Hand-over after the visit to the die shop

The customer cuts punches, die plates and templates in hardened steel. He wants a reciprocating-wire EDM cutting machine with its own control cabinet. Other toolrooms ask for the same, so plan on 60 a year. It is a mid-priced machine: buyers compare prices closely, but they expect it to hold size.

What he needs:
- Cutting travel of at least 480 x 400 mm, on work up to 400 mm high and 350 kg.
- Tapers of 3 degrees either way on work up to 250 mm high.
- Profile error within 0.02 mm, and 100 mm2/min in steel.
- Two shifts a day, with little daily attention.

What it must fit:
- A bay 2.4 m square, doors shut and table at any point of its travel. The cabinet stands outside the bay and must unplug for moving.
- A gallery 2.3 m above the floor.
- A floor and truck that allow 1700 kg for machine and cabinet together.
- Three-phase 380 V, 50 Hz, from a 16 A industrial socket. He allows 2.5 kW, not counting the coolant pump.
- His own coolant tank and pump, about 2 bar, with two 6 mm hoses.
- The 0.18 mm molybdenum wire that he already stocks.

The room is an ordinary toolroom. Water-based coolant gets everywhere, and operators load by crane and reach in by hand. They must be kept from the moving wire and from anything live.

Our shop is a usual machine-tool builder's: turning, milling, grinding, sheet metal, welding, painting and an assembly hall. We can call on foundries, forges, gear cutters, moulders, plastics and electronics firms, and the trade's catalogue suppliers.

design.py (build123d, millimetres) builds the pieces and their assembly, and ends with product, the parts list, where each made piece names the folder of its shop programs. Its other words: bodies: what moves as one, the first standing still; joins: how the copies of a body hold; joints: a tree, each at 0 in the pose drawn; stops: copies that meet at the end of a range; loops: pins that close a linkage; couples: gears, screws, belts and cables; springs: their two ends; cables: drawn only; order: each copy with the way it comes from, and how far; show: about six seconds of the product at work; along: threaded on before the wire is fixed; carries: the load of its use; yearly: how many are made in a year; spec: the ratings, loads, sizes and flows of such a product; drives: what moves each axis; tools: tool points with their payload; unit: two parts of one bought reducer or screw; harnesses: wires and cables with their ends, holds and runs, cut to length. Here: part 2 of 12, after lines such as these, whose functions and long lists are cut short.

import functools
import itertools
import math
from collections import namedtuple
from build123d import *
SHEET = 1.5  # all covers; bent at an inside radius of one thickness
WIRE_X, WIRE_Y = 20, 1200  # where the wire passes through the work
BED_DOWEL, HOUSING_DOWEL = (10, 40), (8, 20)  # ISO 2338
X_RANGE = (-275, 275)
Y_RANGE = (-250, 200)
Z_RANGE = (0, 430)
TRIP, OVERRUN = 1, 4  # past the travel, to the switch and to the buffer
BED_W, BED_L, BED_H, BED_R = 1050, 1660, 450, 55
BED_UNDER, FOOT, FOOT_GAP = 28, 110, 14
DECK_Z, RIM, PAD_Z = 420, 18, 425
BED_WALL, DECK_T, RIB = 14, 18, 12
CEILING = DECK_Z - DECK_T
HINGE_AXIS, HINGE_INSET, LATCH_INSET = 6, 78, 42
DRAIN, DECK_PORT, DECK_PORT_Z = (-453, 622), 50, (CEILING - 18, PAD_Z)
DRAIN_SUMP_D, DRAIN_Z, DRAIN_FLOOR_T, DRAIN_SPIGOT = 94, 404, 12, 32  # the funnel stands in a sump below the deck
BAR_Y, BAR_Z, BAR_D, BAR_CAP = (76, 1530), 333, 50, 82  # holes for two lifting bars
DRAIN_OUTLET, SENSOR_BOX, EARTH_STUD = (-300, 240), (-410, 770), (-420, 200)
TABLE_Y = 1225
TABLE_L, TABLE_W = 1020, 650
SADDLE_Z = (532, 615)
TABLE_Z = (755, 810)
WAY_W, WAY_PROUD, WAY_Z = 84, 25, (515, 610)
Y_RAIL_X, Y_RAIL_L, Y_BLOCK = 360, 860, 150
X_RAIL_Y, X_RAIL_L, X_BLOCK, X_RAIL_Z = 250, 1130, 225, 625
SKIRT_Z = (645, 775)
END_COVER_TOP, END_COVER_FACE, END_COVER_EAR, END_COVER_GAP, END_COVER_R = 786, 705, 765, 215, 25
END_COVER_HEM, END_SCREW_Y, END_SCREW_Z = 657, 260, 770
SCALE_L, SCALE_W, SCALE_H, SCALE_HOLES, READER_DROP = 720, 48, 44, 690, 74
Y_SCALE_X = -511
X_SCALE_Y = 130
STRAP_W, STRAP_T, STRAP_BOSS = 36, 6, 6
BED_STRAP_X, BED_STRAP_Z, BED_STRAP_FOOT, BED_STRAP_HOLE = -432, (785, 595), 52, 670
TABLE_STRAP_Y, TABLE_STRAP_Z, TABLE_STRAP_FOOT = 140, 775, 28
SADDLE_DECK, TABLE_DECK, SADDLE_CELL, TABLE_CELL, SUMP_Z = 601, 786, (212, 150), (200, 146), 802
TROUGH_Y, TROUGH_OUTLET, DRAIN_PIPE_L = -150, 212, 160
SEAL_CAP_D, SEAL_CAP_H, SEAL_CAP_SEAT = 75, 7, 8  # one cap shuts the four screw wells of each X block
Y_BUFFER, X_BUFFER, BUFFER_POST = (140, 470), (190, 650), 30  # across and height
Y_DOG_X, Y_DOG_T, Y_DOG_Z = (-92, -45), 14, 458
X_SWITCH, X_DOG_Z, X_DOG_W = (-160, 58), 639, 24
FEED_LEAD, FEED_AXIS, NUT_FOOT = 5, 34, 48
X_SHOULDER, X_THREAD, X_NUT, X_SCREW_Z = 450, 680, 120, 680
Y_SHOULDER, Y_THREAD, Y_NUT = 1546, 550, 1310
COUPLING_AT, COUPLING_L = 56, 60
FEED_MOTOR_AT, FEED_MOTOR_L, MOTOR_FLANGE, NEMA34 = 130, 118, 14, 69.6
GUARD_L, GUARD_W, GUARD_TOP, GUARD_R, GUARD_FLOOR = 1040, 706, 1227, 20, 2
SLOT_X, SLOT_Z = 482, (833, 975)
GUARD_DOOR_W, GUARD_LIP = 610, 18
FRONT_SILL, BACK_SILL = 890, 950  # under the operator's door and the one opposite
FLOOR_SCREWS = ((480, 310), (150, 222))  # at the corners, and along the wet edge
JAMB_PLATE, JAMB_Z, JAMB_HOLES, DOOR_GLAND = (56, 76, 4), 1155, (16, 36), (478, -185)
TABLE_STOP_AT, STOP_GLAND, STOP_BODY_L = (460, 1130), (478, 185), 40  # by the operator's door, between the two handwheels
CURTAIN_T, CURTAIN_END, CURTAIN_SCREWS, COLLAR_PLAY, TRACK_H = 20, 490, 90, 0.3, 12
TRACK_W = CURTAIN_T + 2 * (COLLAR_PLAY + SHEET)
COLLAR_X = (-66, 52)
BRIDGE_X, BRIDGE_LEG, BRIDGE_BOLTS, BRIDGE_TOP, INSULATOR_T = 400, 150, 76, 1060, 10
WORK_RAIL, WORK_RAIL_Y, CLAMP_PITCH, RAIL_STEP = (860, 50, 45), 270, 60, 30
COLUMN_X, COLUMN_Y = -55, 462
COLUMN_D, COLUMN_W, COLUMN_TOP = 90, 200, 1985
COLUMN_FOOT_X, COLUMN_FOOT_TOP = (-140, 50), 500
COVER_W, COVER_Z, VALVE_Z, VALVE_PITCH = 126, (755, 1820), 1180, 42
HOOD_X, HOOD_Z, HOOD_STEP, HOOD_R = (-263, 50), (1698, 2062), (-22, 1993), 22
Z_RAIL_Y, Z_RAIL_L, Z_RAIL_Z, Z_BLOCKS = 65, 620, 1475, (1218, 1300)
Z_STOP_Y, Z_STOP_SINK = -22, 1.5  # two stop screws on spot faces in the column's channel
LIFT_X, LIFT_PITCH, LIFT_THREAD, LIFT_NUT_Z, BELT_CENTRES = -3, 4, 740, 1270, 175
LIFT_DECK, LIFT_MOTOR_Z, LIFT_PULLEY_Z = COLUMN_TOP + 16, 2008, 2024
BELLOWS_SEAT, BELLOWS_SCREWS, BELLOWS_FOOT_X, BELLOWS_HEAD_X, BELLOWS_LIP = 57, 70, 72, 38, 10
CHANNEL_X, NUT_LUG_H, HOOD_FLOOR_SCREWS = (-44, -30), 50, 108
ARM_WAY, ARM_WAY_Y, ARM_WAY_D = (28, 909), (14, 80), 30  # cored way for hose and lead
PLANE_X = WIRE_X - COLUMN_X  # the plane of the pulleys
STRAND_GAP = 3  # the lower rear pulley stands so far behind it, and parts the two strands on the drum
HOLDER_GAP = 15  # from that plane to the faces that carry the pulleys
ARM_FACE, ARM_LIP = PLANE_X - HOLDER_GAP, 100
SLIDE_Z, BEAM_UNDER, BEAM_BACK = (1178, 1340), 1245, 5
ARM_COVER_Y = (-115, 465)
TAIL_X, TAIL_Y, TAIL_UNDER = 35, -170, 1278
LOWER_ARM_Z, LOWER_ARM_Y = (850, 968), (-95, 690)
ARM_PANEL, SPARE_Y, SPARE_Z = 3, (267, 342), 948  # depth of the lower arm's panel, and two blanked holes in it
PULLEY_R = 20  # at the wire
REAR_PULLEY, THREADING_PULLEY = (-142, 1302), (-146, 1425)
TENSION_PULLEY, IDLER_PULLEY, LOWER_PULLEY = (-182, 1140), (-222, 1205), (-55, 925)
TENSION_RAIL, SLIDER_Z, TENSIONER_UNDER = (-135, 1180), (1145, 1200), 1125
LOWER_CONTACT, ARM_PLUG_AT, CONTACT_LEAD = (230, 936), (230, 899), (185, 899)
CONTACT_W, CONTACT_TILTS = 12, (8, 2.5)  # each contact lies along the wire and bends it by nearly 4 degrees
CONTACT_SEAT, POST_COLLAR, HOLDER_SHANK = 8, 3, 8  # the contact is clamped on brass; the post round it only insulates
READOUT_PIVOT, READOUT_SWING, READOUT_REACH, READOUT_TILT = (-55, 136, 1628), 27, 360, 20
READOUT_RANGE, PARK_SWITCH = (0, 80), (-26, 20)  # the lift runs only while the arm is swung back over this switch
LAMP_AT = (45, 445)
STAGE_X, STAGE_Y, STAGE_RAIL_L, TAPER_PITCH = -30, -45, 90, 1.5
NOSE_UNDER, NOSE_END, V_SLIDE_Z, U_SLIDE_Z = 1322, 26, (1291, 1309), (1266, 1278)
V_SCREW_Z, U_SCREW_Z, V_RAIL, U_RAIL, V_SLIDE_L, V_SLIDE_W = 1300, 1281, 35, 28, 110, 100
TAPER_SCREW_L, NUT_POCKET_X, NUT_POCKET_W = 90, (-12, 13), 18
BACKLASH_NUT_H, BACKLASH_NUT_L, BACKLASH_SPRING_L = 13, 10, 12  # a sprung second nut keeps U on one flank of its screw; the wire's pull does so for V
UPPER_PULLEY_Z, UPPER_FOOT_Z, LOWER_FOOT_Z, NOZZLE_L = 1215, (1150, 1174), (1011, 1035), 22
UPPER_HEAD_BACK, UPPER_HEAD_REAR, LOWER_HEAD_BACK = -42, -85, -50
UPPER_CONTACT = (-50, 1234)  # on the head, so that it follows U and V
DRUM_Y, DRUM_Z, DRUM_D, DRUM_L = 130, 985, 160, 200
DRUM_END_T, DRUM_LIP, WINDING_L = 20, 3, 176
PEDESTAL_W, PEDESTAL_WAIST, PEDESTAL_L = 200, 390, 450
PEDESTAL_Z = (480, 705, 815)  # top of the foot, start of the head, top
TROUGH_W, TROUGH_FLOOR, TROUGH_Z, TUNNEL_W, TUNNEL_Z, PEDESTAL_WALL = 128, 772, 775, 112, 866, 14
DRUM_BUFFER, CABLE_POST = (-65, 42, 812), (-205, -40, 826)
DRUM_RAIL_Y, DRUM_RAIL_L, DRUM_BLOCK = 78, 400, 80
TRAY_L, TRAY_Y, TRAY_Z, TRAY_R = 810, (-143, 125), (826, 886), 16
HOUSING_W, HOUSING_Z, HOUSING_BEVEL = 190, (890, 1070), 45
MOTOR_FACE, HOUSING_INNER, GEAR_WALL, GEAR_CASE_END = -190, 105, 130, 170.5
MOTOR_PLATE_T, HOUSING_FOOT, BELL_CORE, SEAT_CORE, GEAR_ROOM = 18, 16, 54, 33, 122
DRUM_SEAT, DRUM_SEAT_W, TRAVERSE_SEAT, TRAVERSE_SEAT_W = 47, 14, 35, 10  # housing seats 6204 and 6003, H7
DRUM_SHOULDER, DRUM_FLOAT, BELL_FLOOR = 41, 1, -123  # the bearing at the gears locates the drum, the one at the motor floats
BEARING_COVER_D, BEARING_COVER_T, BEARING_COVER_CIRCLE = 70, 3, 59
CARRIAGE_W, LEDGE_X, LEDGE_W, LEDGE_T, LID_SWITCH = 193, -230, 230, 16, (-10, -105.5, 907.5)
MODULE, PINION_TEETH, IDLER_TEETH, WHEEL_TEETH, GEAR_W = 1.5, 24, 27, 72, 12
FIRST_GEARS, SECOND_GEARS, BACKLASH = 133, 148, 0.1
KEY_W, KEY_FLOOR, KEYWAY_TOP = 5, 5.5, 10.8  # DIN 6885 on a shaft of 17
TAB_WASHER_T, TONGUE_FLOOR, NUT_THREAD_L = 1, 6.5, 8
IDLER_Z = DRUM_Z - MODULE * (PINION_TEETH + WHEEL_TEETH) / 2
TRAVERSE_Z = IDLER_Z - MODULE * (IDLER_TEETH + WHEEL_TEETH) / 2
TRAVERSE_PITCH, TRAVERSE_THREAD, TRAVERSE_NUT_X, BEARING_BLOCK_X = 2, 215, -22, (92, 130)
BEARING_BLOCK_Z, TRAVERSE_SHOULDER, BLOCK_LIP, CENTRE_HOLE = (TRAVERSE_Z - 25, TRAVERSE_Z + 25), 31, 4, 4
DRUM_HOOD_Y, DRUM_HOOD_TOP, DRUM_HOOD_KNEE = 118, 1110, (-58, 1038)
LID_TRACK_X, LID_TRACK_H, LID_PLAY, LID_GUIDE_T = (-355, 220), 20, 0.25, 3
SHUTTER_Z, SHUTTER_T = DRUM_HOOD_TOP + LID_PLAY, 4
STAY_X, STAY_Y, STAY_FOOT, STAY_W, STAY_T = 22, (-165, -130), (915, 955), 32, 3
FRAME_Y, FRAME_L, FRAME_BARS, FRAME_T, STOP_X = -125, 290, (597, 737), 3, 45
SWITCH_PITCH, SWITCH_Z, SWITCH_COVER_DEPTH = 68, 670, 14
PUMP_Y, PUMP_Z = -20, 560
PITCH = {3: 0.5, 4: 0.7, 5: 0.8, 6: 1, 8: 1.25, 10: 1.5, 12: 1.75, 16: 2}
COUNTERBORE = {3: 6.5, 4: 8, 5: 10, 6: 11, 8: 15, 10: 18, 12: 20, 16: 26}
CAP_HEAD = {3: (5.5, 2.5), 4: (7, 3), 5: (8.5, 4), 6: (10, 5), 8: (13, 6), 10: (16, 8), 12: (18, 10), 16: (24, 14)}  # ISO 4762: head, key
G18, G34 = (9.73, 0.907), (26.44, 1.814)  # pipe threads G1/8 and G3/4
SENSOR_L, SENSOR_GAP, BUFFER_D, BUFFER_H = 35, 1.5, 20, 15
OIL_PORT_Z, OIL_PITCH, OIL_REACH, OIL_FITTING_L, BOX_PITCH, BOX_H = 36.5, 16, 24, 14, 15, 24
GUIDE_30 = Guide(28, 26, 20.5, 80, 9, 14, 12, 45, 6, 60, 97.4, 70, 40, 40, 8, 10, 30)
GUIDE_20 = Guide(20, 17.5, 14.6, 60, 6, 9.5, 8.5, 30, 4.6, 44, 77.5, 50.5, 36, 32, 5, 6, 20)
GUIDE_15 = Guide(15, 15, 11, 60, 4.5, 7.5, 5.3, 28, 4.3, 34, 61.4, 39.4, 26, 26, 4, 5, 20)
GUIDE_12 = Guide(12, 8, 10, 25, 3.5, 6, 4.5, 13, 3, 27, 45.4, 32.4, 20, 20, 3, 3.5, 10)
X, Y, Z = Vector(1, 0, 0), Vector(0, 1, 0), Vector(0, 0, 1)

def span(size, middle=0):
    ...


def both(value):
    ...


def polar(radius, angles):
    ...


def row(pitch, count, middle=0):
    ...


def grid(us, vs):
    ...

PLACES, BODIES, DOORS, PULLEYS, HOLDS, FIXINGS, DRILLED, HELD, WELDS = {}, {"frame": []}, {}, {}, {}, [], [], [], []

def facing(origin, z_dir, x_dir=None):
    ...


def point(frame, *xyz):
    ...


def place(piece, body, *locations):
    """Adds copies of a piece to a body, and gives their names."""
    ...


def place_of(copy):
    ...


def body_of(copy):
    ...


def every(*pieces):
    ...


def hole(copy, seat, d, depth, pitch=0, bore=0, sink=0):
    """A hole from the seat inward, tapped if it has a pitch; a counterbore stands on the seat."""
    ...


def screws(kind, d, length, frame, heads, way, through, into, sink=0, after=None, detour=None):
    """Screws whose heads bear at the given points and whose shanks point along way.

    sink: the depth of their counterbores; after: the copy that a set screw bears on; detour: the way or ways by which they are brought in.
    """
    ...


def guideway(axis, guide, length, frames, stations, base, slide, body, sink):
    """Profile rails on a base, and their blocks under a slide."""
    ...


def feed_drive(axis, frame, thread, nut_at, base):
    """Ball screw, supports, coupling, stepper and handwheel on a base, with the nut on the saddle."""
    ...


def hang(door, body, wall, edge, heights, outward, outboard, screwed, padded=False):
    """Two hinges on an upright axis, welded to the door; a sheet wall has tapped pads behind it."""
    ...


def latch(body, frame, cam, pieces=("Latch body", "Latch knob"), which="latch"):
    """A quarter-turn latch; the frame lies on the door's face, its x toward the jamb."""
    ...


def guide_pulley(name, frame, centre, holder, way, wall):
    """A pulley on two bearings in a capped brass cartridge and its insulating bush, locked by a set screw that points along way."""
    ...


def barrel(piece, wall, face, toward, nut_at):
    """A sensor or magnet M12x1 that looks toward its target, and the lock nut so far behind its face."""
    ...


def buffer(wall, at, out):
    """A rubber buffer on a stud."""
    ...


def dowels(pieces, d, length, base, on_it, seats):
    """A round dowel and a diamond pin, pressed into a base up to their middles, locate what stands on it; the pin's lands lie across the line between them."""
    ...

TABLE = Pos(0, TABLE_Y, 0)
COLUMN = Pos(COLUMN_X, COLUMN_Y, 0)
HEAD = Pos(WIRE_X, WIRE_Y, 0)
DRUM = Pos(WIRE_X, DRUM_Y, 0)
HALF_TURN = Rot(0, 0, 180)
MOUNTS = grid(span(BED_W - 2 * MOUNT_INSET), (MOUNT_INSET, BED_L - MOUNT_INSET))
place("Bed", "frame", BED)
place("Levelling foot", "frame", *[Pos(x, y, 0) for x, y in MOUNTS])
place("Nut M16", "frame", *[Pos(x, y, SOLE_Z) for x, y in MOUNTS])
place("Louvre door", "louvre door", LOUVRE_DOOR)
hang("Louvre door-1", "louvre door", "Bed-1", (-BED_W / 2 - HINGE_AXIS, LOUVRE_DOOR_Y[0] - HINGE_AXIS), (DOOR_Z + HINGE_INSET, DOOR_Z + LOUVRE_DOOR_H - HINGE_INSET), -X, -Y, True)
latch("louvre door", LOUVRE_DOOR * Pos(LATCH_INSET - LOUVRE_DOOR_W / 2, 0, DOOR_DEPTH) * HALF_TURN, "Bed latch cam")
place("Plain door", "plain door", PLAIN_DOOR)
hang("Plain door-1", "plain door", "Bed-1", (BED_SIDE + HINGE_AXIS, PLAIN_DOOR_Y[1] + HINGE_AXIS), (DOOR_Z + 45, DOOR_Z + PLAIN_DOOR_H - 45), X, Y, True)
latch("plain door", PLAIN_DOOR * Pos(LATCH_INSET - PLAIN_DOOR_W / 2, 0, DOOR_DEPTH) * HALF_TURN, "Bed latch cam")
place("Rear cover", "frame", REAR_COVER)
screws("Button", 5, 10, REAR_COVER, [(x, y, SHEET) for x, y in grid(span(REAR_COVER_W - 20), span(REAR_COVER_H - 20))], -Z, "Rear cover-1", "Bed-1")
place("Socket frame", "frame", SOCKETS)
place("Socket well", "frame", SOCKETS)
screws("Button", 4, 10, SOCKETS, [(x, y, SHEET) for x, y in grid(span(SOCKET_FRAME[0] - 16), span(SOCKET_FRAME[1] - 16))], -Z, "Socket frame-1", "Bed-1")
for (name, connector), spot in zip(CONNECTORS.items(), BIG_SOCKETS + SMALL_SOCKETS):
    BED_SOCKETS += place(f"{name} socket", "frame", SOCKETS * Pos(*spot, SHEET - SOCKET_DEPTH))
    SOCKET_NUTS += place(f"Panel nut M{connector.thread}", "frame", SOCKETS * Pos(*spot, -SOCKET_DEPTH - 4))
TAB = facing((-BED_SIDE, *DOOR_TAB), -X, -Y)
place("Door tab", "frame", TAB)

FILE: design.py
screws("Button", 4, 10, TAB, [(0, -6, 2)], -Z, "Door tab-1", "Bed-1")
place("Drain funnel", "frame", Pos(*DRAIN, DRAIN_Z))
BAR_CAPS = [place("Bar cap", "frame", *[facing((side * BED_W / 2, y, BAR_Z), X * side) for y in BAR_Y]) for side in (-1, 1)]
hole("Bed-1", Pos(*DRAIN, DRAIN_Z), 25, DRAIN_FLOOR_T)
for x, y in MOUNTS:
    hole("Bed-1", facing((x, y, FOOT_GAP), -Z), 16, 30, 2)
BOX = facing((*SENSOR_BOX, CEILING), -Z, -Y)
place("Sensor box", "frame", BOX)
screws("Cap", 4, 12, BOX, [(x, 0, 5) for x in span(180)], -Z, "Sensor box-1", "Bed-1")
EARTH = facing((*EARTH_STUD, CEILING), -Z, X)
place("Earth stud", "frame", EARTH)
BED_EARTH_NUT = place("Lock washer", "frame", EARTH * Pos(0, 0, 5)) + place("Nut M6", "frame", EARTH * Pos(0, 0, 6))
hole("Bed-1", EARTH, 6, 10, 1)

# Saddle and table
Y_FEED = facing((WIRE_X, Y_SHOULDER, BED_H + FEED_AXIS), Y, -X)
X_FEED = facing((X_SHOULDER, TABLE_Y, X_SCREW_Z), X, -Y)
place("Saddle", "saddle", TABLE)
place("Table", "table", TABLE)
guideway("Y", GUIDE_30, Y_RAIL_L, [facing((x, WIRE_Y, BED_H), Z, Y) for x in both(Y_RAIL_X)], span(2 * Y_BLOCK, TABLE_Y - WIRE_Y), "Bed-1", "Saddle-1", "saddle", 100)
guideway("X", GUIDE_30, X_RAIL_L, [TABLE * Pos(0, y, X_RAIL_Z) for y in both(X_RAIL_Y)], both(X_BLOCK), "Saddle-1", "Table-1", "table", 120)
for x, y in grid(both(X_BLOCK), both(X_RAIL_Y)):
    place("Sealing cap", "table", TABLE * Pos(x, y, TABLE_Z[1] - SEAL_CAP_SEAT))
    hole("Table-1", TABLE * Pos(x, y, TABLE_Z[1]), SEAL_CAP_D, SEAL_CAP_SEAT)
feed_drive("Y", Y_FEED, Y_THREAD, Y_NUT - Y_SHOULDER, "Bed-1")
place("Y drive cover", "frame", Y_FEED * Pos(0, 0, FEED_MOTOR_AT))
for side in (-1, 1):
    screws("Button", 4, 10, place_of("Y drive cover-1"), [(side * (48 + SHEET), y, -7) for y in span(36)], -X * side, "Y drive cover-1", "Motor bracket-1")
feed_drive("X", X_FEED, X_THREAD, X_NUT - X_SHOULDER, "Table-1")
Y_SCALE = facing((Y_SCALE_X, TABLE_Y, BED_H + READER_DROP), Z, Y)
X_SCALE = TABLE * Pos(0, X_SCALE_Y, X_RAIL_Z + READER_DROP)
place("Scale", "saddle", Y_SCALE)
place("Scale", "table", X_SCALE)
place("Scale reader", "frame", Y_SCALE * Pos(WIRE_Y - TABLE_Y, 0, 0))
place("Scale reader", "saddle", X_SCALE)
for reader, base in zip(every("Scale reader"), ("Bed-1", "Saddle-1")):
    screws("Cap", 5, 20, place_of(reader), [(x, 0, 10 - READER_DROP) for x in span(76)], -Z, reader, base)
screws("Cap", 5, 12, X_SCALE, [(x, 0, -6) for x in span(SCALE_HOLES)], Z, "Scale-2", "Table-1", SCALE_H)
for turn in (0, 180):
    seat = Pos(Y_SCALE.position) * Rot(0, 0, turn) * Pos(0, TABLE_W / 2, 0)
    hanger, = place("Scale hanger", "saddle", seat)
    screws("Cap", 5, 12, seat, [(0, (SCALE_HOLES - TABLE_W) / 2, -6)], Z, "Scale-1", hanger, SCALE_H)
    screws("Cap", 5, 12, seat, [(x, 4, 30) for x in span(44)], -Y, hanger, "Saddle-1")
    skirt, = place("Skirt", "table", TABLE * Rot(0, 0, turn) * facing((0, -TABLE_W / 2, SKIRT_Z[1]), -Y, X))
    screws("Button", 5, 10, place_of(skirt), [(x, -12, SHEET) for x in row(380, 3)], -Z, skirt, "Table-1")
place("End cover", "table", TABLE)
place("End cover cheek", "table", *[TABLE * Pos(END_COVER_EAR, y, END_COVER_TOP) for y in both(END_COVER_GAP + SHEET / 2)])
screws("Cap", 6, 12, TABLE, [(TABLE_L / 2 + SHEET, y, END_SCREW_Z) for y in both(END_SCREW_Y)], -X, "End cover-1", "Table-1")
for x, turn in ((-Y_RAIL_X, 180), (Y_RAIL_X, 0)):
    cover, = place("Way cover", "saddle", TABLE * Rot(0, 0, turn) * Pos(x, TABLE_W / 2, WAY_Z[1]))
    screws("Button", 5, 10, place_of(cover), [(u, 14, SHEET) for u in span(56)], -Z, cover, "Saddle-1")

# Travel switches, buffers, drains and oil
Y_SWITCH = (sum(Y_DOG_X) / 2, TABLE_Y - TABLE_W / 2 + Y_DOG_T + Y_RANGE[1] + TRIP)
Y_SWITCH_BOSS = Y_DOG_Z - 18
barrel("Travel switch", "Bed-1", (*Y_SWITCH, Y_DOG_Z - SENSOR_GAP), Z, Y_DOG_Z - SENSOR_GAP - Y_SWITCH_BOSS - 4)
hole("Bed-1", facing((*Y_SWITCH, DECK_Z), -Z), 12, 21, 1, 14, DECK_T)
barrel("Travel switch", "Saddle-1", point(TABLE, *X_SWITCH, X_DOG_Z - SENSOR_GAP), Z, X_DOG_Z - SENSOR_GAP - X_RAIL_Z - 4)
hole("Saddle-1", TABLE * Pos(*X_SWITCH, X_RAIL_Z), 12, 25, 1)
for side, travel in zip((1, -1), X_RANGE):
    dog, = place("Switch dog", "table", TABLE * Pos(X_SWITCH[0] - travel + side * TRIP, X_SWITCH[1] + 4, TABLE_Z[0]) * Rot(0, 0, 90 - 90 * side))
    screws("Cap", 5, 12, place_of(dog), [(x, 0, -3) for x in (40, 60)], Z, dog, "Table-1")
Y_BUFFERS = [buffer("Bed-1", (Y_BUFFER[0], WIRE_Y + side * BUFFER_POST / 2, Y_BUFFER[1]), Y * side) for side in (-1, 1)]
X_BUFFERS = [buffer("Saddle-1", point(TABLE, side * BUFFER_POST / 2, *X_BUFFER), X * side) for side in (-1, 1)]
for casting, x, z in (("Saddle-1", TROUGH_OUTLET, SADDLE_Z[1]), ("Table-1", 0, SUMP_Z)):
    place("Drain pipe", body_of(casting), TABLE * Pos(x, TROUGH_Y, z - 1))
    hole(casting, TABLE * Pos(x, TROUGH_Y, z), G34[0], 17, G34[1])
for x, y in grid(both(Y_RAIL_X), both(Y_BLOCK)):  # for lifting eyes
    hole("Saddle-1", TABLE * Pos(x, y, SADDLE_Z[1]), 12, 24, 1.75)
for y in both(END_SCREW_Y):
    hole("Table-1", TABLE * facing((-TABLE_L / 2, y, END_SCREW_Z), -X), 16, 26, 2)
    hole("Table-1", TABLE * facing((TABLE_L / 2, y * 0.6, END_SCREW_Z), X), 16, 18, 2)
hole("Saddle-1", TABLE * Pos(X_NUT + 22, -58, SADDLE_Z[1]), 10, 20)  # for the oil line of the X nut
SADDLE_OIL = TABLE * facing((-SADDLE_CELL[0] / 2, 0, SADDLE_Z[0]), -Z, Y)
TABLE_OIL = TABLE * facing((-10, TABLE_CELL[1] / 2, TABLE_Z[0]), -Z, X)
for piece, casting, seat, pairs in (("Saddle oil distributor", "Saddle-1", SADDLE_OIL, 4), ("Table oil distributor", "Table-1", TABLE_OIL, 3)):
    distributor, = place(piece, body_of(casting), seat)
    screws("Cap", 5, 25, seat, [(x, 0, 16) for x in span(OIL_PITCH * (pairs + 1))], -Z, distributor, casting)
for carriage in every("Y block", "X block"):
    seat = place_of(carriage)
    inward = [math.copysign(1, v) for v in point(seat.inverse() * TABLE, 0, 0, 0)]
    place("Oil elbow", body_of(carriage), seat * facing((inward[0] * GUIDE_30.block_l / 2, 0, OIL_PORT_Z), X * inward[0], Y * inward[1]))

# Transport straps: run in, their locking screws enter holes in bed, saddle and table. They stand backed out
BED_STRAP = TABLE * Pos(BED_STRAP_X, -TABLE_W / 2 - STRAP_BOSS, BED_H + 1)
TABLE_STRAP = TABLE * Pos(-TABLE_L / 2 - STRAP_T, TABLE_STRAP_Y, SADDLE_Z[1] + 1)
place("Bed strap", "saddle", BED_STRAP)
place("Table strap", "table", TABLE_STRAP)
screws("Cap", 10, 30, TABLE, [(BED_STRAP_X, -TABLE_W / 2 - STRAP_BOSS - STRAP_T, BED_STRAP_Z[1])], Y, "Bed strap-1", "Saddle-1")
screws("Cap", 10, 20, TABLE, [(-TABLE_L / 2 - STRAP_T, TABLE_STRAP_Y, TABLE_STRAP_Z)], X, "Table strap-1", "Table-1")
STRAP_NUTS = []
for strap, face, casting, gap in (
        ("Bed strap-1", BED_STRAP * facing((0, -STRAP_T, BED_STRAP_Z[0] - BED_H - 1), -Y), "Table-1", STRAP_BOSS),
        ("Bed strap-1", BED_STRAP * Pos(0, -BED_STRAP_FOOT, STRAP_T), "Bed-1", 1),
        ("Table strap-1", TABLE_STRAP * Pos(TABLE_STRAP_FOOT, 0, STRAP_T), "Saddle-1", 1)):
    STRAP_NUTS += place("Thin nut M10", body_of(strap), face)
    screws("Cap", 10, 16, face, [(0, 0, 10)], -Z, [], strap, after=STRAP_NUTS[-1])
    hole(casting, face * Pos(0, 0, -STRAP_T - gap), 10.5, 8)

# Splash guard and work support
TRACK_Y, SLOT_MIDDLE = SHEET + TRACK_W / 2 - GUARD_W / 2, sum(SLOT_Z) / 2
CURTAIN_H = SLOT_Z[1] - SLOT_Z[0] + 2 * TRACK_H - 4
SLOT = TABLE * Pos(0, TRACK_Y, SLOT_MIDDLE)
for piece in ("Guard floor", "Guard rear", "Guard front", "Guard gutter", "Edge trim"):
    place(piece, "table", TABLE)
screws("Button", 6, 12, TABLE, [(x, y, TABLE_Z[1] + GUARD_FLOOR) for spot in FLOOR_SCREWS for x, y in grid(*map(both, spot))], -Z, "Guard floor-1", "Table-1")
place("Curtain track", "table", *[SLOT * Rot(turn, 0, 0) * Pos(0, 0, -CURTAIN_H / 2 - 2) for turn in (0, 180)])
place("Curtain post", "table", *[SLOT * Pos(x, 0, 0) for x in both(CURTAIN_END + 5)])
for x, post in zip(both(CURTAIN_END + 5), every("Curtain post")):
    screws("Button", 4, 10, SLOT, [(x, 0, CURTAIN_H / 2 + 2)], -Z, "Curtain track-2", post)
place("Arm collar", "collar", SLOT)
CURTAINS = {"Back curtain": (-CURTAIN_END, COLLAR_X[0]), "Front curtain": (COLLAR_X[1], CURTAIN_END)}
for (piece, ends), holders in zip(CURTAINS.items(), (("Curtain post-1", "Arm collar-1"), ("Arm collar-1", "Curtain post-2"))):
    curtain, = place(piece, "table", SLOT * facing((ends[0], 0, 0), X, Y))
    for x, holder in zip((ends[0] - 5, ends[1] + 5), holders):
        screws("Button", 4, 10, SLOT, [(x, CURTAIN_T / 2 + 1, z) for z in span(CURTAIN_SCREWS)], -Y, curtain, holder)
place("Front guard door", "front guard door", TABLE * Pos(GUARD_L / 2, 0, GUARD_TOP))
hang("Front guard door-1", "front guard door", "Guard front-1", (GUARD_L / 2 + HINGE_AXIS, TABLE_Y + GUARD_DOOR_W / 2 - 1), (FRONT_SILL + 55, GUARD_TOP - 55), X, Y, False)
GUARD_LATCH = (24 - GUARD_DOOR_W / 2, 1073)
latch("front guard door", TABLE * facing((GUARD_L / 2, *GUARD_LATCH), X, -Y), "Guard latch cam")
place("Back guard door", "back guard door", TABLE * HALF_TURN * Pos(GUARD_L / 2, 0, GUARD_TOP))
hang("Back guard door-1", "back guard door", "Guard front-1", (-GUARD_L / 2 - HINGE_AXIS, TABLE_Y + GUARD_DOOR_W / 2 - 1), (BACK_SILL + 55, GUARD_TOP - 55), -X, Y, False)
for side in (1, -1):
    seat = TABLE * facing((side * (GUARD_L / 2 - SHEET), -GUARD_DOOR_W / 2, JAMB_Z), X * side, Y)
    plate, = place("Jamb plate", "table", seat)
    for piece, v, gap in zip(("Magnetic catch", "Door switch"), span(side * JAMB_HOLES[1]), (0, 0.5)):
        barrel(piece, plate, point(seat, JAMB_HOLES[0], v, -gap), X * side, JAMB_PLATE[2] - gap)
        hole(plate, seat * Pos(JAMB_HOLES[0], v, 0), 12, JAMB_PLATE[2], 1)
TABLE_STOP = TABLE * facing((TABLE_STOP_AT[0], GUARD_W / 2, TABLE_STOP_AT[1]), Y, -X)
place("Table emergency stop", "table", TABLE_STOP)
place("Table stop legend", "table", TABLE_STOP)
place("Table stop nut", "table", TABLE_STOP * Pos(0, 0, -SHEET - 4))
for x in both(BRIDGE_X):
    bridge, = place("Work bridge", "table", TABLE * Pos(x, 0, TABLE_Z[1] + INSULATOR_T))
    for y in both(BRIDGE_LEG):
        plate, = place("Insulating plate", "table", TABLE * Pos(x, y, TABLE_Z[1]))
        for u in span(BRIDGE_BOLTS):
            sleeve, = place("Insulating sleeve", "table", place_of(bridge) * Pos(u, y, 20))
            washer, = place("Washer M10", "table", place_of(sleeve) * Pos(0, 0, 4))
            screws("Cap", 10, 50, place_of(washer), [(0, 0, 2)], -Z, [washer, sleeve, plate], "Table-1")
for y in both(WORK_RAIL_Y):
    rail, = place("Work rail", "table", TABLE * Pos(0, y, BRIDGE_TOP) * Rot(0, 0, 180 * (y > 0)))
    for x, bridge in zip(both(BRIDGE_X), every("Work bridge")):
        screws("Cap", 10, 50, TABLE, [(x, y, BRIDGE_TOP + 33)], -Z, rail, bridge, 12)
for y in range(RAIL_STEP - WORK_RAIL_Y, WORK_RAIL_Y, RAIL_STEP):  # the rails are set to the width of the work
    hole("Work bridge-1", TABLE * Pos(-BRIDGE_X, y, BRIDGE_TOP), 10, 20, PITCH[10])

# Column, lift drive and arms
LIFT = COLUMN * Pos(LIFT_X, 0, LIFT_DECK - 19)
LIFT_MOTOR = COLUMN * Pos(LIFT_X - BELT_CENTRES, 0, LIFT_MOTOR_Z)
for piece in ("Column", "Column cover", "Lift bracket", "Column hood", "Lower arm"):
    place(piece, "frame", COLUMN)
for piece in ("Upper arm", "Arm cover", "Tensioner body", "Threading post"):
    place(piece, "arm", COLUMN)
screws("Cap", 16, 100, COLUMN, [(x, y, COLUMN_FOOT_TOP) for x, y in grid((COLUMN_FOOT_X[0] + 20, COLUMN_FOOT_X[1] - 22), both(76))], -Z, "Column-1", "Bed-1")
dowels(("Column dowel", "Bed diamond pin"), *BED_DOWEL, "Bed-1", "Column-1",
       [COLUMN * Pos(x, y, PAD_Z) for x, y in zip((COLUMN_FOOT_X[0] + 25, COLUMN_FOOT_X[1] - 25), both(45))])
hole("Column-1", COLUMN * Pos(-58, 0, COLUMN_TOP), 16, 29, 2)  # for a lifting eye
screws("Button", 4, 10, COLUMN, [(-COLUMN_D - SHEET, 0, z) for z in (COVER_Z[0] + 15, 1357, COVER_Z[1] - 15)], X, "Column cover-1", "Column-1")
place("Coolant valve", "frame", *[COLUMN * facing((-COLUMN_D, y, VALVE_Z), -X, Y) for y in span(VALVE_PITCH)])
VALVE_NUTS = place("Panel nut M16", "frame", *[valve * Pos(0, 0, SHEET) for valve in PLACES["Coolant valve"]])
screws("Cap", 12, 60, COLUMN, [(40, y, z) for y, z in grid((-15, 70), (LOWER_ARM_Z[0] + 22, LOWER_ARM_Z[1] - 22))], -X, "Lower arm-1", "Column-1", 30)
for y, z in ((-75, LOWER_ARM_Z[0] + 22), (28, LOWER_ARM_Z[1] - 28)):
    seat = COLUMN * facing((0, y, z), X)
    place("Arm dowel", "frame", seat * Pos(0, 0, ARM_FACE - 80))
    hole("Lower arm-1", seat * Pos(0, 0, ARM_FACE), 8, ARM_FACE)
    hole("Column-1", seat, 8, 22)
guideway("Z", GUIDE_20, Z_RAIL_L, [COLUMN * facing((0, y, Z_RAIL_Z), X, Z) for y in both(Z_RAIL_Y)], [z - Z_RAIL_Z for z in Z_BLOCKS], "Column-1", "Upper arm-1", "arm", 15)
for carriage, z in zip(every("Z block"), Z_BLOCKS):  # they square the arm before its blocks are screwed tight
    screws("Set", 6, 10, COLUMN, [(GUIDE_20.top - 10, -Z_RAIL_Y - GUIDE_20.block_w / 2 - 10, z)], Y, [], "Upper arm-1", 3, after=carriage)
Z_BUFFERS = [buffer("Column-1", point(COLUMN, 0, y, Z_RAIL_Z - (Z_RAIL_L + BUFFER_D + 1) / 2), X) for y in both(Z_RAIL_Y)]  # they keep the blocks on the rails while the arm is off
Z_STOPS, Z_STOP_REACH = [], OVERRUN + CAP_HEAD[8][0] / 2
for z in (LIFT_NUT_Z + Z_RANGE[0] - Z_STOP_REACH, LIFT_NUT_Z + NUT_LUG_H + Z_RANGE[1] + Z_STOP_REACH):  # their heads stop the lug of the lift nut
    seat = COLUMN * facing((CHANNEL_X[1] - Z_STOP_SINK, Z_STOP_Y, z), X)
    Z_STOPS += place("Cap screw M8x16", "frame", seat)
    hole("Column-1", seat, 8, 16, PITCH[8], COUNTERBORE[8], Z_STOP_SINK)
for carriage, way in zip(every("Z block"), (-1, 1, -1, 1)):
    place("Grease nipple", "arm", place_of(carriage) * facing((way * GUIDE_20.block_l / 2, 0, GUIDE_20.top - 6), X * way, Y))
for z in (LIFT_NUT_Z + Z_RANGE[0] - TRIP, LIFT_NUT_Z + NUT_LUG_H + Z_RANGE[1] + TRIP):  # they sense the lug of the lift nut
    barrel("Travel switch", "Column-1", point(COLUMN, CHANNEL_X[1], 0, z), X, CHANNEL_X[1] - CHANNEL_X[0])
    hole("Column-1", COLUMN * facing((CHANNEL_X[1], 0, z), X), 12, 15, 1)
screws("Cap", 10, 30, COLUMN, [(x, y, LIFT_DECK) for x, y in grid((-72, -18), both(75))], -Z, "Lift bracket-1", "Column-1")
place("Lift screw", "lift screw", LIFT)
place("Lift support", "frame", LIFT)
place("Lift support rings", "lift screw", LIFT)
place("Lock nut M15", "lift screw", LIFT * Pos(0, 0, 36))
screws("Cap", 5, 25, LIFT, [(x, y, 34) for x, y in polar(25, range(45, 360, 90))], -Z, "Lift support-1", "Lift bracket-1")
place("Lift nut", "arm", COLUMN * Pos(LIFT_X, 0, LIFT_NUT_Z))
screws("Cap", 5, 20, place_of("Lift nut-1"), [(0, y, -10) for y in span(46)], Z, "Lift nut-1", "Upper arm-1")
place("Lift motor", "frame", LIFT_MOTOR)
place("Lift motor shaft", "lift motor", LIFT_MOTOR)
screws("Cap", 6, 20, LIFT_MOTOR, [(x, y, 10) for x, y in polar(52, range(45, 360, 90))], -Z, "Lift bracket-1", "Lift motor-1")
for shaft, x in (("Lift screw-1", LIFT_X), ("Lift motor shaft-1", LIFT_X - BELT_CENTRES)):
    pulley, = place("Belt pulley", body_of(shaft), COLUMN * Pos(x, 0, LIFT_PULLEY_Z))
    screws("Set", 4, 5, place_of(pulley), [(0, 10, 24)], -Y, [], pulley, 3, after=shaft)
place("Lift belt", "frame", COLUMN * Pos(LIFT_X - BELT_CENTRES / 2, 0, LIFT_PULLEY_Z + 10))
for side in (-1, 1):
    plate, = place("Column hood side", "frame", COLUMN * Pos(0, side * (COLUMN_W + SHEET) / 2, 0))
    screws("Button", 4, 10, place_of(plate), [(HOOD_STEP[0] - 14, side * SHEET / 2, z) for z in (1750, 1940)], -Y * side, plate, "Column-1")
HOOD_FLOOR = COLUMN * Pos(-COLUMN_D - SHEET, 0, HOOD_Z[0])
place("Hood floor", "frame", HOOD_FLOOR)
screws("Button", 4, 10, HOOD_FLOOR, [(-SHEET, y, 14) for y in span(HOOD_FLOOR_SCREWS)], X, ["Hood floor-1", "Column cover-1"], "Column-1")
UPPER_BELLOWS_L, BELLOWS_NUTS = COLUMN_TOP - SLIDE_Z[1], grid([BELLOWS_HEAD_X - BELLOWS_SEAT], span(BELLOWS_SCREWS))
place("Upper bellows", "frame", COLUMN * Pos(BELLOWS_SEAT, 0, SLIDE_Z[1]))
place("Lower bellows", "frame", COLUMN * Pos(BELLOWS_SEAT, 0, LOWER_ARM_Z[1]))
screws("Button", 4, 10, COLUMN, [(BELLOWS_FOOT_X, y, SLIDE_Z[1] + 3) for y in span(BELLOWS_SCREWS)], -Z, "Upper bellows-1", "Upper arm-1")
screws("Cap", 4, 20, COLUMN, [(BELLOWS_HEAD_X, y, LIFT_DECK) for y in span(BELLOWS_SCREWS)], -Z, "Lift bracket-1", "Upper bellows-1")
for arm, z in (("Lower arm-1", LOWER_ARM_Z[1] - BELLOWS_LIP), ("Upper arm-1", SLIDE_Z[0] + BELLOWS_LIP)):
    screws("Button", 4, 10, COLUMN, [(ARM_FACE + 2, y, z) for y in span(BELLOWS_SCREWS)], -X, "Lower bellows-1", arm)
screws("Button", 4, 10, COLUMN, [(ARM_LIP + SHEET, y, SLIDE_Z[1] - 7) for y in row(260, 3, 180)], -X, "Arm cover-1", "Upper arm-1")
place("Name plate", "arm", COLUMN * facing((ARM_LIP + SHEET, sum(ARM_COVER_Y) / 2, 1262), X, Y))
screws("Cap", 5, 20, COLUMN, [(ARM_FACE - 12, y, SLIDE_Z[1] + 10) for y in (-138, -158)], -Z, "Threading post-1", "Upper arm-1")
screws("Cap", 5, 20, COLUMN, [(ARM_FACE - 18, y, TAIL_UNDER - 12) for y in (-122, -162)], Z, "Tensioner body-1", "Upper arm-1")
place("Tension slider", "tensioner", COLUMN)
guideway("Tension", GUIDE_12, STAGE_RAIL_L, [COLUMN * facing((TAIL_X, *TENSION_RAIL), X, Z)], [-8], "Tensioner body-1", "Tension slider-1", "tensioner", 5)
SPRING = COLUMN * Pos(ARM_FACE - 6, TENSION_RAIL[0], SLIDER_Z[1] - 4)
SPRING_L = TAIL_UNDER - 8 - SLIDER_Z[1] + 4
place("Tension spring", "arm", SPRING)
place("Spring guide", "tensioner", SPRING * Pos(0, 0, -8))
hole("Tension slider-1", SPRING, 4.98, 9, 0, 8.5, 4)
screws("Button", 4, 6, COLUMN, [(ARM_FACE - ARM_PANEL, y, SPARE_Z) for y in SPARE_Y], -X, [], "Lower arm-1")
ARM_PLUG = COLUMN * facing((2.5, *ARM_PLUG_AT), -X)  # shuts the hole through which the cored way is cleaned
place("Arm plug", "frame", ARM_PLUG)
hole("Lower arm-1", ARM_PLUG, 12, ARM_WAY[0], 0, 17, 2.5)
READOUT_ARM = COLUMN * Pos(*READOUT_PIVOT) * Rot(0, 0, -READOUT_SWING)
READOUT = READOUT_ARM * Pos(0, READOUT_REACH - 40, 40) * Rot(0, 0, READOUT_SWING)
place("Readout bracket", "frame", COLUMN * Pos(*READOUT_PIVOT))
place("Readout arm", "readout arm", READOUT_ARM)
place("Readout stand", "readout arm", READOUT)
place("Readout", "readout arm", READOUT)
place("Shoulder screw", "frame", COLUMN * Pos(*READOUT_PIVOT))
place("Stop pin", "frame", COLUMN * Pos(*READOUT_PIVOT) * Pos(0, 16, -10))
hole("Readout bracket-1", COLUMN * Pos(*READOUT_PIVOT), 8, 21, 1.25)
hole("Readout bracket-1", place_of("Stop pin-1") * Pos(0, 0, 10), 4.98, 11)
PARK = COLUMN * Pos(*READOUT_PIVOT) * Pos(*PARK_SWITCH)
barrel("Park switch", "Readout bracket-1", point(PARK, 0, 0, -SENSOR_GAP), Z, 20 - SENSOR_GAP)
hole("Readout bracket-1", PARK, 12, 20, 1)
place("Wave washer", "frame", COLUMN * Pos(*READOUT_PIVOT) * Pos(0, 0, 29.5))
screws("Cap", 6, 20, COLUMN, [(READOUT_PIVOT[0] + x, COLUMN_W / 2 + 6, READOUT_PIVOT[2] + 50) for x in span(30)], -Y, "Readout bracket-1", "Column-1", 6)
screws("Cap", 8, 25, READOUT, [(0, 0, -17)], Z, "Readout arm-1", "Readout stand-1", 23)
LAMP = COLUMN * Pos(*LAMP_AT, SLIDE_Z[1])
LAMP_NECK = ((0, 0, 30), (2, -8, 150), (25, -75, 265), (55, -160, 290), (80, -215, 265))
LAMP_HEAD = facing(LAMP_NECK[-1], (0.5, -0.7, -0.5))
place("Work lamp", "arm", LAMP)
place("Lamp glass", "arm", LAMP * LAMP_HEAD * Pos(0, 0, 70))
screws("Button", 4, 10, LAMP, [(x, 0, 4) for x in span(56)], -Z, "Work lamp-1", "Upper arm-1")

# Taper head and wire guides
place("Head cover", "arm", HEAD)
screws("Button", 4, 10, HEAD, [(x, -112, SLIDE_Z[1] + SHEET) for x in (-110, 15)], -Z, "Head cover-1", "Upper arm-1")
place("V slide", "v slide", HEAD * Pos(STAGE_X, STAGE_Y, V_SCREW_Z))
place("U slide", "u slide", HEAD * Pos(STAGE_X, STAGE_Y, U_SCREW_Z))
guideway("V", GUIDE_12, STAGE_RAIL_L, [HEAD * facing((STAGE_X + x, STAGE_Y, NOSE_UNDER), -Z, Y) for x in both(V_RAIL)], [0], "Upper arm-1", "V slide-1", "v slide", 11)
guideway("U", GUIDE_12, STAGE_RAIL_L, [HEAD * facing((STAGE_X, STAGE_Y + y, V_SLIDE_Z[0]), -Z, X) for y in both(U_RAIL)], [0], "V slide-1", "U slide-1", "u slide", 5)
screws("Cap", 3, 6, HEAD, [(x, STAGE_Y + 10, V_SLIDE_Z[0]) for x in span(102.5, STAGE_X)], Z, [], "V slide-1")
V_FEED = HEAD * facing((STAGE_X, NOSE_END, V_SCREW_Z), Y, -X)
U_FEED = HEAD * facing((STAGE_X - V_SLIDE_L / 2, STAGE_Y, U_SCREW_Z), -X, -Y)
for axis, frame, base, nut_at in (("v", V_FEED, "Upper arm-1", STAGE_Y + V_SLIDE_W / 2 - NOSE_END), ("u", U_FEED, "V slide-1", 30 - V_SLIDE_L / 2)):
    plate, = place("Taper motor plate", body_of(base), frame)
    motor, = place("Taper motor", body_of(base), frame * Pos(0, 0, 6))
    spindle, = place("Taper motor screw", f"{axis} screw", frame * Pos(0, 0, 6))
    knob, = place("Hand knob", f"{axis} screw", frame * Pos(0, 0, 48))
    place("Taper nut", f"{axis} slide", frame * Pos(0, 0, nut_at))
    screws("Cap", 3, 6, frame, [(x, y, 3.5) for x, y in grid(span(31), span(31))], Z, plate, motor, 3.5)
    screws("Cap", 4, 12, frame, [(x, V_SCREW_Z - U_SCREW_Z, 6) for x in span(76)], -Z, plate, base)
    screws("Set", 4, 5, frame, [(0, 7, 52)], -Y, [], knob, 10, after=spindle)
BACKLASH_SEAT = place_of("U slide-1") * facing((NUT_POCKET_X[0], 0, 0), X, Y)
place("Backlash spring", "u slide", BACKLASH_SEAT)
place("Backlash nut", "u slide", BACKLASH_SEAT * Pos(0, 0, BACKLASH_SPRING_L))
place("Upper head", "u slide", HEAD)

for x, detour in zip(span(48, STAGE_X), ((Z * -15, X * -130), None)):
    screws("Cap", 4, 20, HEAD, [(x, y, U_SLIDE_Z[0] - 10) for y in span(44, STAGE_Y)], Z, "Upper head-1", "U slide-1", detour=detour)
place("Lower head", "frame", HEAD)
ARM_TIP = COLUMN_Y + LOWER_ARM_Y[1] - WIRE_Y
screws("Cap", 8, 30, HEAD, [(-33, ARM_TIP + 14, z) for z in (885, 955)], -Y, "Lower head-1", "Lower arm-1", 60)
hole("Lower arm-1", COLUMN * facing((18, LOWER_ARM_Y[1], 920), Y), 10, 46)  # for the hose
hole("Lower arm-1", COLUMN * facing((ARM_FACE, *CONTACT_LEAD), X), 10, 16)  # for the contact's lead
UPPER_NOZZLE, LOWER_NOZZLE = HEAD * facing((0, 0, UPPER_FOOT_Z[0]), -Z, X), HEAD * Pos(0, 0, LOWER_FOOT_Z[1])
for head, frame, inlet in (
        ("Upper head-1", UPPER_NOZZLE, HEAD * facing((UPPER_HEAD_BACK, 0, UPPER_FOOT_Z[0] + 13), -X, -Y)),
        ("Lower head-1", LOWER_NOZZLE, HEAD * facing((LOWER_HEAD_BACK, 0, LOWER_FOOT_Z[1] - 13), -X, -Z))):
    body = body_of(head)
    place("Nozzle", body, frame)
    place("Wire guide", body, frame * Pos(0, 0, -24))
    hole(head, frame * Pos(0, 0, -24) * Rot(180, 0, 0), 8, 6, 0.75)
    hole(head, inlet, G18[0], 9, G18[1])
    place("Hose elbow", body, inlet)
for holder, face, tilt in zip(("Upper head-1", "Lower arm-1"), (HEAD * Pos(-HOLDER_GAP, *UPPER_CONTACT), COLUMN * Pos(ARM_FACE, *LOWER_CONTACT)), CONTACT_TILTS):
    seat = facing(face.position, X, Y) * Rot(0, 0, -tilt)
    place("Contact post", body_of(holder), seat)
    core, = place("Contact holder", body_of(holder), seat)
    contact, = place("Power contact", body_of(holder), seat * Pos(0, 0, CONTACT_SEAT))
    screws("Cap", 5, 25, seat, [(0, 0, CONTACT_SEAT + 15)], -Z, contact, core)
    hole(holder, seat, 12, ARM_FACE - ARM_WAY[0])
guide_pulley("lower rear pulley", COLUMN, (PLANE_X - STRAND_GAP, *LOWER_PULLEY), "Lower arm-1", Y, 25)
guide_pulley("lower head pulley", HEAD, (0, -PULLEY_R, LOWER_PULLEY[1]), "Lower head-1", -Y, 25)
guide_pulley("upper head pulley", HEAD, (0, -PULLEY_R, UPPER_PULLEY_Z), "Upper head-1", -Y, 25)
guide_pulley("upper rear pulley", COLUMN, (PLANE_X, *REAR_PULLEY), "Upper arm-1", Y, 15)
guide_pulley("tension pulley", COLUMN, (PLANE_X, *TENSION_PULLEY), "Tension slider-1", Y, 5)
guide_pulley("idler pulley", COLUMN, (PLANE_X, *IDLER_PULLEY), "Tensioner body-1", Y, 5)
THREADING_ROLLER = COLUMN * facing((ARM_FACE, *THREADING_PULLEY), X, Y)
place("Threading roller", "threading roller", THREADING_ROLLER)
place("Shoulder screw", "arm", THREADING_ROLLER)
hole("Threading post-1", THREADING_ROLLER, 8, 23, 1.25)


# Drum unit
def on_axis(x, z=DRUM_Z, turn=0):
    """A place on one of the drum unit's shafts: z along the shaft, x upward."""
    return DRUM * facing((x, 0, z), X, Z) * Rot(0, 0, turn)


for piece in ("Pedestal", "Switch cover", "Drum gutter"):
    place(piece, "frame", DRUM)
for piece in ("Carriage", "Bearing block", "Gear pan", "Gear shield", "Tray", "Tray apron", "Lid track", "Lid guide", "Motor housing", "Gear housing", "Drum hood", "Hood motor end", "Hood gear end", "Wire shield", "Reversing frame"):
    place(piece, "carriage", DRUM)
screws("Cap", 12, 80, DRUM, [(x, y, PEDESTAL_Z[0]) for x, y in grid(span(PEDESTAL_L - 30), both(76))], -Z, "Pedestal-1", "Bed-1")
dowels(("Pedestal dowel", "Bed diamond pin"), *BED_DOWEL, "Bed-1", "Pedestal-1", [DRUM * Pos(x, y, PAD_Z) for x, y in zip(span(PEDESTAL_L - 30), both(40))])
for x in both(120):  # for lifting eyes
    hole("Pedestal-1", DRUM * Pos(x, 0, TROUGH_FLOOR), 12, 24, 1.75)
DRUM_BUFFERS = [buffer("Pedestal-1", point(DRUM * Pos(*DRUM_BUFFER), side * BUFFER_POST / 2, 0, 0), X * side) for side in (-1, 1)]
guideway("Drum", GUIDE_15, DRUM_RAIL_L, [DRUM * Pos(0, y, PEDESTAL_Z[2]) for y in both(DRUM_RAIL_Y)], both(DRUM_BLOCK), "Pedestal-1", "Carriage-1", "carriage", 35)
for carriage, way in zip(every("Drum block"), (-1, 1, -1, 1)):
    place("Long grease nipple", "carriage", place_of(carriage) * facing((way * GUIDE_15.block_l / 2, 0, GUIDE_15.top - 6), X * way, Z))
screws("Button", 5, 10, DRUM, [(x, y, TRAY_Z[1]) for x, y in grid((-150, 150), both(105))], -Z, "Tray-1", "Carriage-1")
for housing, feet in (("Motor housing-1", grid((-152, -120), both(76))), ("Gear housing-1", grid((125, 160), both(87)))):
    screws("Cap", 8, 30, DRUM, [(x, y, HOUSING_Z[0] + HOUSING_FOOT) for x, y in feet], -Z, housing, "Carriage-1", 6)
for housing, x, apart in (("Motor housing-1", -136, 112), ("Gear housing-1", 143, 156)):
    dowels(("Housing dowel", "Housing diamond pin"), *HOUSING_DOWEL, "Carriage-1", housing, [DRUM * Pos(x, y, HOUSING_Z[0]) for y in span(apart)])
screws("Button", 5, 10, DRUM, [(GEAR_CASE_END + SHEET, y, TUNNEL_Z) for y in both(DRUM_RAIL_Y)], -X, "Gear pan-1", "Carriage-1")
screws("Cap", 6, 55, DRUM, [(x, y, BEARING_BLOCK_Z[0] + 7) for x, y in grid(span(20, sum(BEARING_BLOCK_X) / 2), span(54))], Z, "Bearing block-1", "Carriage-1", 7)
screws("Button", 4, 10, DRUM, [(BEARING_BLOCK_X[1] + SHEET, y, z) for y, z in grid(span(36), span(30, TRAVERSE_Z))], -X, "Gear shield-1", "Bearing block-1")
place("Drum shaft", "drum", on_axis(0))
place("Drum shell", "drum", on_axis(0))
place("Wire winding", "drum", on_axis(0))
place("Drum end", "drum", on_axis(DRUM_L / 2 - DRUM_LIP), on_axis(DRUM_LIP - DRUM_L / 2) * Rot(180, 0, 0))
screws("Button", 4, 6, on_axis(0), [(DRUM_D / 2, 0, z) for z in span(DRUM_L - 16)], -X, [], "Drum shell-1")
for bearing, body, z, stations in (("Drum", "drum", DRUM_Z, (-HOUSING_INNER - DRUM_FLOAT - DRUM_SEAT_W, HOUSING_INNER)), ("Traverse", "traverse screw", TRAVERSE_Z, (BEARING_BLOCK_X[0], BEARING_BLOCK_X[1] - TRAVERSE_SEAT_W))):
    place(f"{bearing} bearing inner", body, *[on_axis(x, z) for x in stations])
    place(f"{bearing} bearing outer", "carriage", *[on_axis(x, z) for x in stations])
for housing, side in (("Motor housing-1", -1), ("Gear housing-1", 1)):
    cover, = place("Bearing cover", "carriage", DRUM * facing((side * HOUSING_INNER, 0, DRUM_Z), -X * side, Z))
    screws("Button", 4, 10, place_of(cover), [(*spot, BEARING_COVER_T) for spot in polar(BEARING_COVER_CIRCLE / 2, range(60, 360, 120))], -Z, cover, housing)
place("Pinion spacer", "drum", on_axis(HOUSING_INNER + DRUM_SEAT_W))
place("Bearing spacer", "carriage", on_axis(BEARING_BLOCK_X[0] + TRAVERSE_SEAT_W, TRAVERSE_Z))
DRUM_MOTOR = DRUM * facing((MOTOR_FACE, 0, DRUM_Z), -X, Z)
MOTOR_ENTRY = Vector(0, 86, 106)  # in the terminal box
place("Drum motor", "carriage", DRUM_MOTOR)
place("Drum motor flange", "carriage", DRUM_MOTOR)
place("Drum motor shaft", "drum", DRUM_MOTOR)
place("Coupling", "drum", DRUM_MOTOR * Pos(0, 0, -COUPLING_L - 5))
for x, y in polar(65, range(45, 360, 90)):
    screws("Cap", 8, 25, DRUM_MOTOR, [(x, y, 10)], -Z, "Drum motor flange-1", "Motor housing-1", detour=Y * y)
place("Drum pinion", "drum", on_axis(FIRST_GEARS))
place("Gear wheel", "idler gears", on_axis(FIRST_GEARS, IDLER_Z, 180 / WHEEL_TEETH))
place("Idler pinion", "idler gears", on_axis(FIRST_GEARS, IDLER_Z))
IDLER_STUD = on_axis(FIRST_GEARS - 2, IDLER_Z)
place("Shoulder screw", "carriage", IDLER_STUD)
hole("Gear housing-1", IDLER_STUD, 8, 16, 1.25)
place("Gear wheel", "traverse screw", on_axis(SECOND_GEARS, TRAVERSE_Z))
place("Traverse screw", "traverse screw", on_axis(BEARING_BLOCK_X[0], TRAVERSE_Z))
place("Gear spacer", "traverse screw", *[on_axis(x, TRAVERSE_Z) for x in (BEARING_BLOCK_X[1], BEARING_BLOCK_X[0] + TRAVERSE_SEAT_W)])
for body, x, z in (("drum", FIRST_GEARS, DRUM_Z), ("traverse screw", SECOND_GEARS, TRAVERSE_Z)):
    place("Parallel key", body, on_axis(x + GEAR_W / 2, z) * Pos(KEY_FLOOR, 0, 0))
    place("Tab washer", body, on_axis(x + GEAR_W, z))
    place("Lock nut M17", body, on_axis(x + GEAR_W + TAB_WASHER_T, z))
place("Traverse nut", "frame", DRUM * Pos(TRAVERSE_NUT_X, 0, TROUGH_Z))
screws("Cap", 6, 20, place_of("Traverse nut-1"), [(x, y, 10) for x, y in grid(span(22), span(66))], -Z, "Traverse nut-1", "Pedestal-1")
NUT_ELBOW, = place("Oil elbow", "frame", DRUM * facing((TRAVERSE_NUT_X, -18, TRAVERSE_Z), -Y, -X))
hole("Traverse nut-1", place_of(NUT_ELBOW), 6, 10, 1)
screws("Button", 5, 10, DRUM, [(MOTOR_FACE - SHEET, -104, z) for z in (955, 1006)], X, "Hood motor end-1", "Motor housing-1")
screws("Button", 5, 10, DRUM, [(GEAR_CASE_END + SHEET, y, z) for y, z in grid(both(70), (912, 1000))], -X, "Hood gear end-1", "Gear housing-1")
SHUTTER_SEAT = COLUMN * Pos(STAY_X, STAY_Y[0] + 12, SHUTTER_Z)
place("Shutter stay", "frame", COLUMN)
place("Wire shutter", "frame", DRUM)
screws("Button", 4, 10, COLUMN, [(x, LOWER_ARM_Y[0] - STAY_T, STAY_FOOT[0] + 15) for x in span(STAY_W / 2, STAY_X)], Y, "Shutter stay-1", "Lower arm-1")
screws("Button", 4, 10, SHUTTER_SEAT, [(x, 0, SHUTTER_T) for x in span(STAY_W / 2)], -Z, "Wire shutter-1", "Shutter stay-1")
GREASE_HOLE = (0, 950)
place("Grease plug", "carriage", DRUM * facing((GEAR_CASE_END + SHEET, *GREASE_HOLE), X, Y))
LID_KNEE, LID_TOP = Vector(0, -DRUM_HOOD_Y - 2, DRUM_HOOD_KNEE[1] + 1), Vector(0, DRUM_HOOD_KNEE[0] - 2, DRUM_HOOD_TOP + 1)
LID_KNOB = DRUM * facing(LID_KNEE + (LID_TOP - LID_KNEE) * 0.5 - X * 10, X.cross(LID_TOP - LID_KNEE), X)
place("Drum lid", "drum lid", DRUM)
place("Lid knob", "drum lid", LID_KNOB)
LID_SCREW, = screws("Button", 5, 10, LID_KNOB, [(0, 0, -SHEET)], Z, "Drum lid-1", "Lid knob-1")
LID_GUIDE_Y = (LID_KNEE.Y + SHEET + LID_PLAY, LID_KNEE.Y + SHEET + LID_PLAY + LID_GUIDE_T)
place("Lid flag", "drum lid", DRUM * Pos(LID_SWITCH[0], LID_KNEE.Y + SHEET, LID_SWITCH[2] + 1))
barrel("Door switch", "Carriage-1", point(DRUM, *LID_SWITCH), Z, LID_SWITCH[2] - TRAY_Z[1] + SHEET - 4)
hole("Carriage-1", DRUM * Pos(*LID_SWITCH[:2], TRAY_Z[1] - SHEET), 12, LEDGE_T, 1)
screws("Cap", 5, 12, DRUM, [(x, FRAME_Y - FRAME_T, z) for x, z in grid(span(FRAME_L - 20), (852, 870))], Y, "Reversing frame-1", "Carriage-1")
STOP_NUTS = []
for x in both(STOP_X):
    stop, = place("Reversing stop", "carriage", DRUM * Pos(x, FRAME_Y - FRAME_T, sum(FRAME_BARS) / 2) * Rot(0, 180 * (x > 0), 0))
    for z in FRAME_BARS:
        STOP_NUTS += place("Nut M5", "carriage", DRUM * facing((x, FRAME_Y, z), Y, X))
        screws("Cap", 5, 12, DRUM, [(x, FRAME_Y - FRAME_T - 2, z)], Y, stop, STOP_NUTS[-1])
DRUM_SWITCHES = []
for x in row(SWITCH_PITCH, 3):
    seat = DRUM * facing((x, -PEDESTAL_W / 2, SWITCH_Z), -Y, -X if x < 0 else X)
    DRUM_SWITCHES += place("Overtravel switch" if x else "Reversing switch", "frame", seat)
    screws("Cap", 4, 12, seat, [(0, v, 4) for v in span(72)], -Z, DRUM_SWITCHES[-1], "Pedestal-1", 10)
    hole("Pedestal-1", seat, 14, PEDESTAL_WALL)  # for its plug
SWITCH_COVER_BOSSES = grid(span(250), (612, 772))
screws("Button", 4, 10, DRUM, [(x, -PEDESTAL_W / 2 - SWITCH_COVER_DEPTH, z) for x, z in SWITCH_COVER_BOSSES], Y, "Switch cover-1", "Pedestal-1")
screws("Button", 5, 10, DRUM, [(x, PEDESTAL_W / 2 + SHEET, 785) for x in span(400)], -Y, "Drum gutter-1", "Pedestal-1")
PUMP = DRUM * facing((-PEDESTAL_L / 2, PUMP_Y, PUMP_Z), Z, -X)
for piece in ("Oil pump", "Oil tank", "Oil filler cap"):
    place(piece, "frame", PUMP)
screws("Cap", 6, 12, PUMP, [(3, y, 160) for y in span(116)], -X, "Oil pump-1", "Pedestal-1")
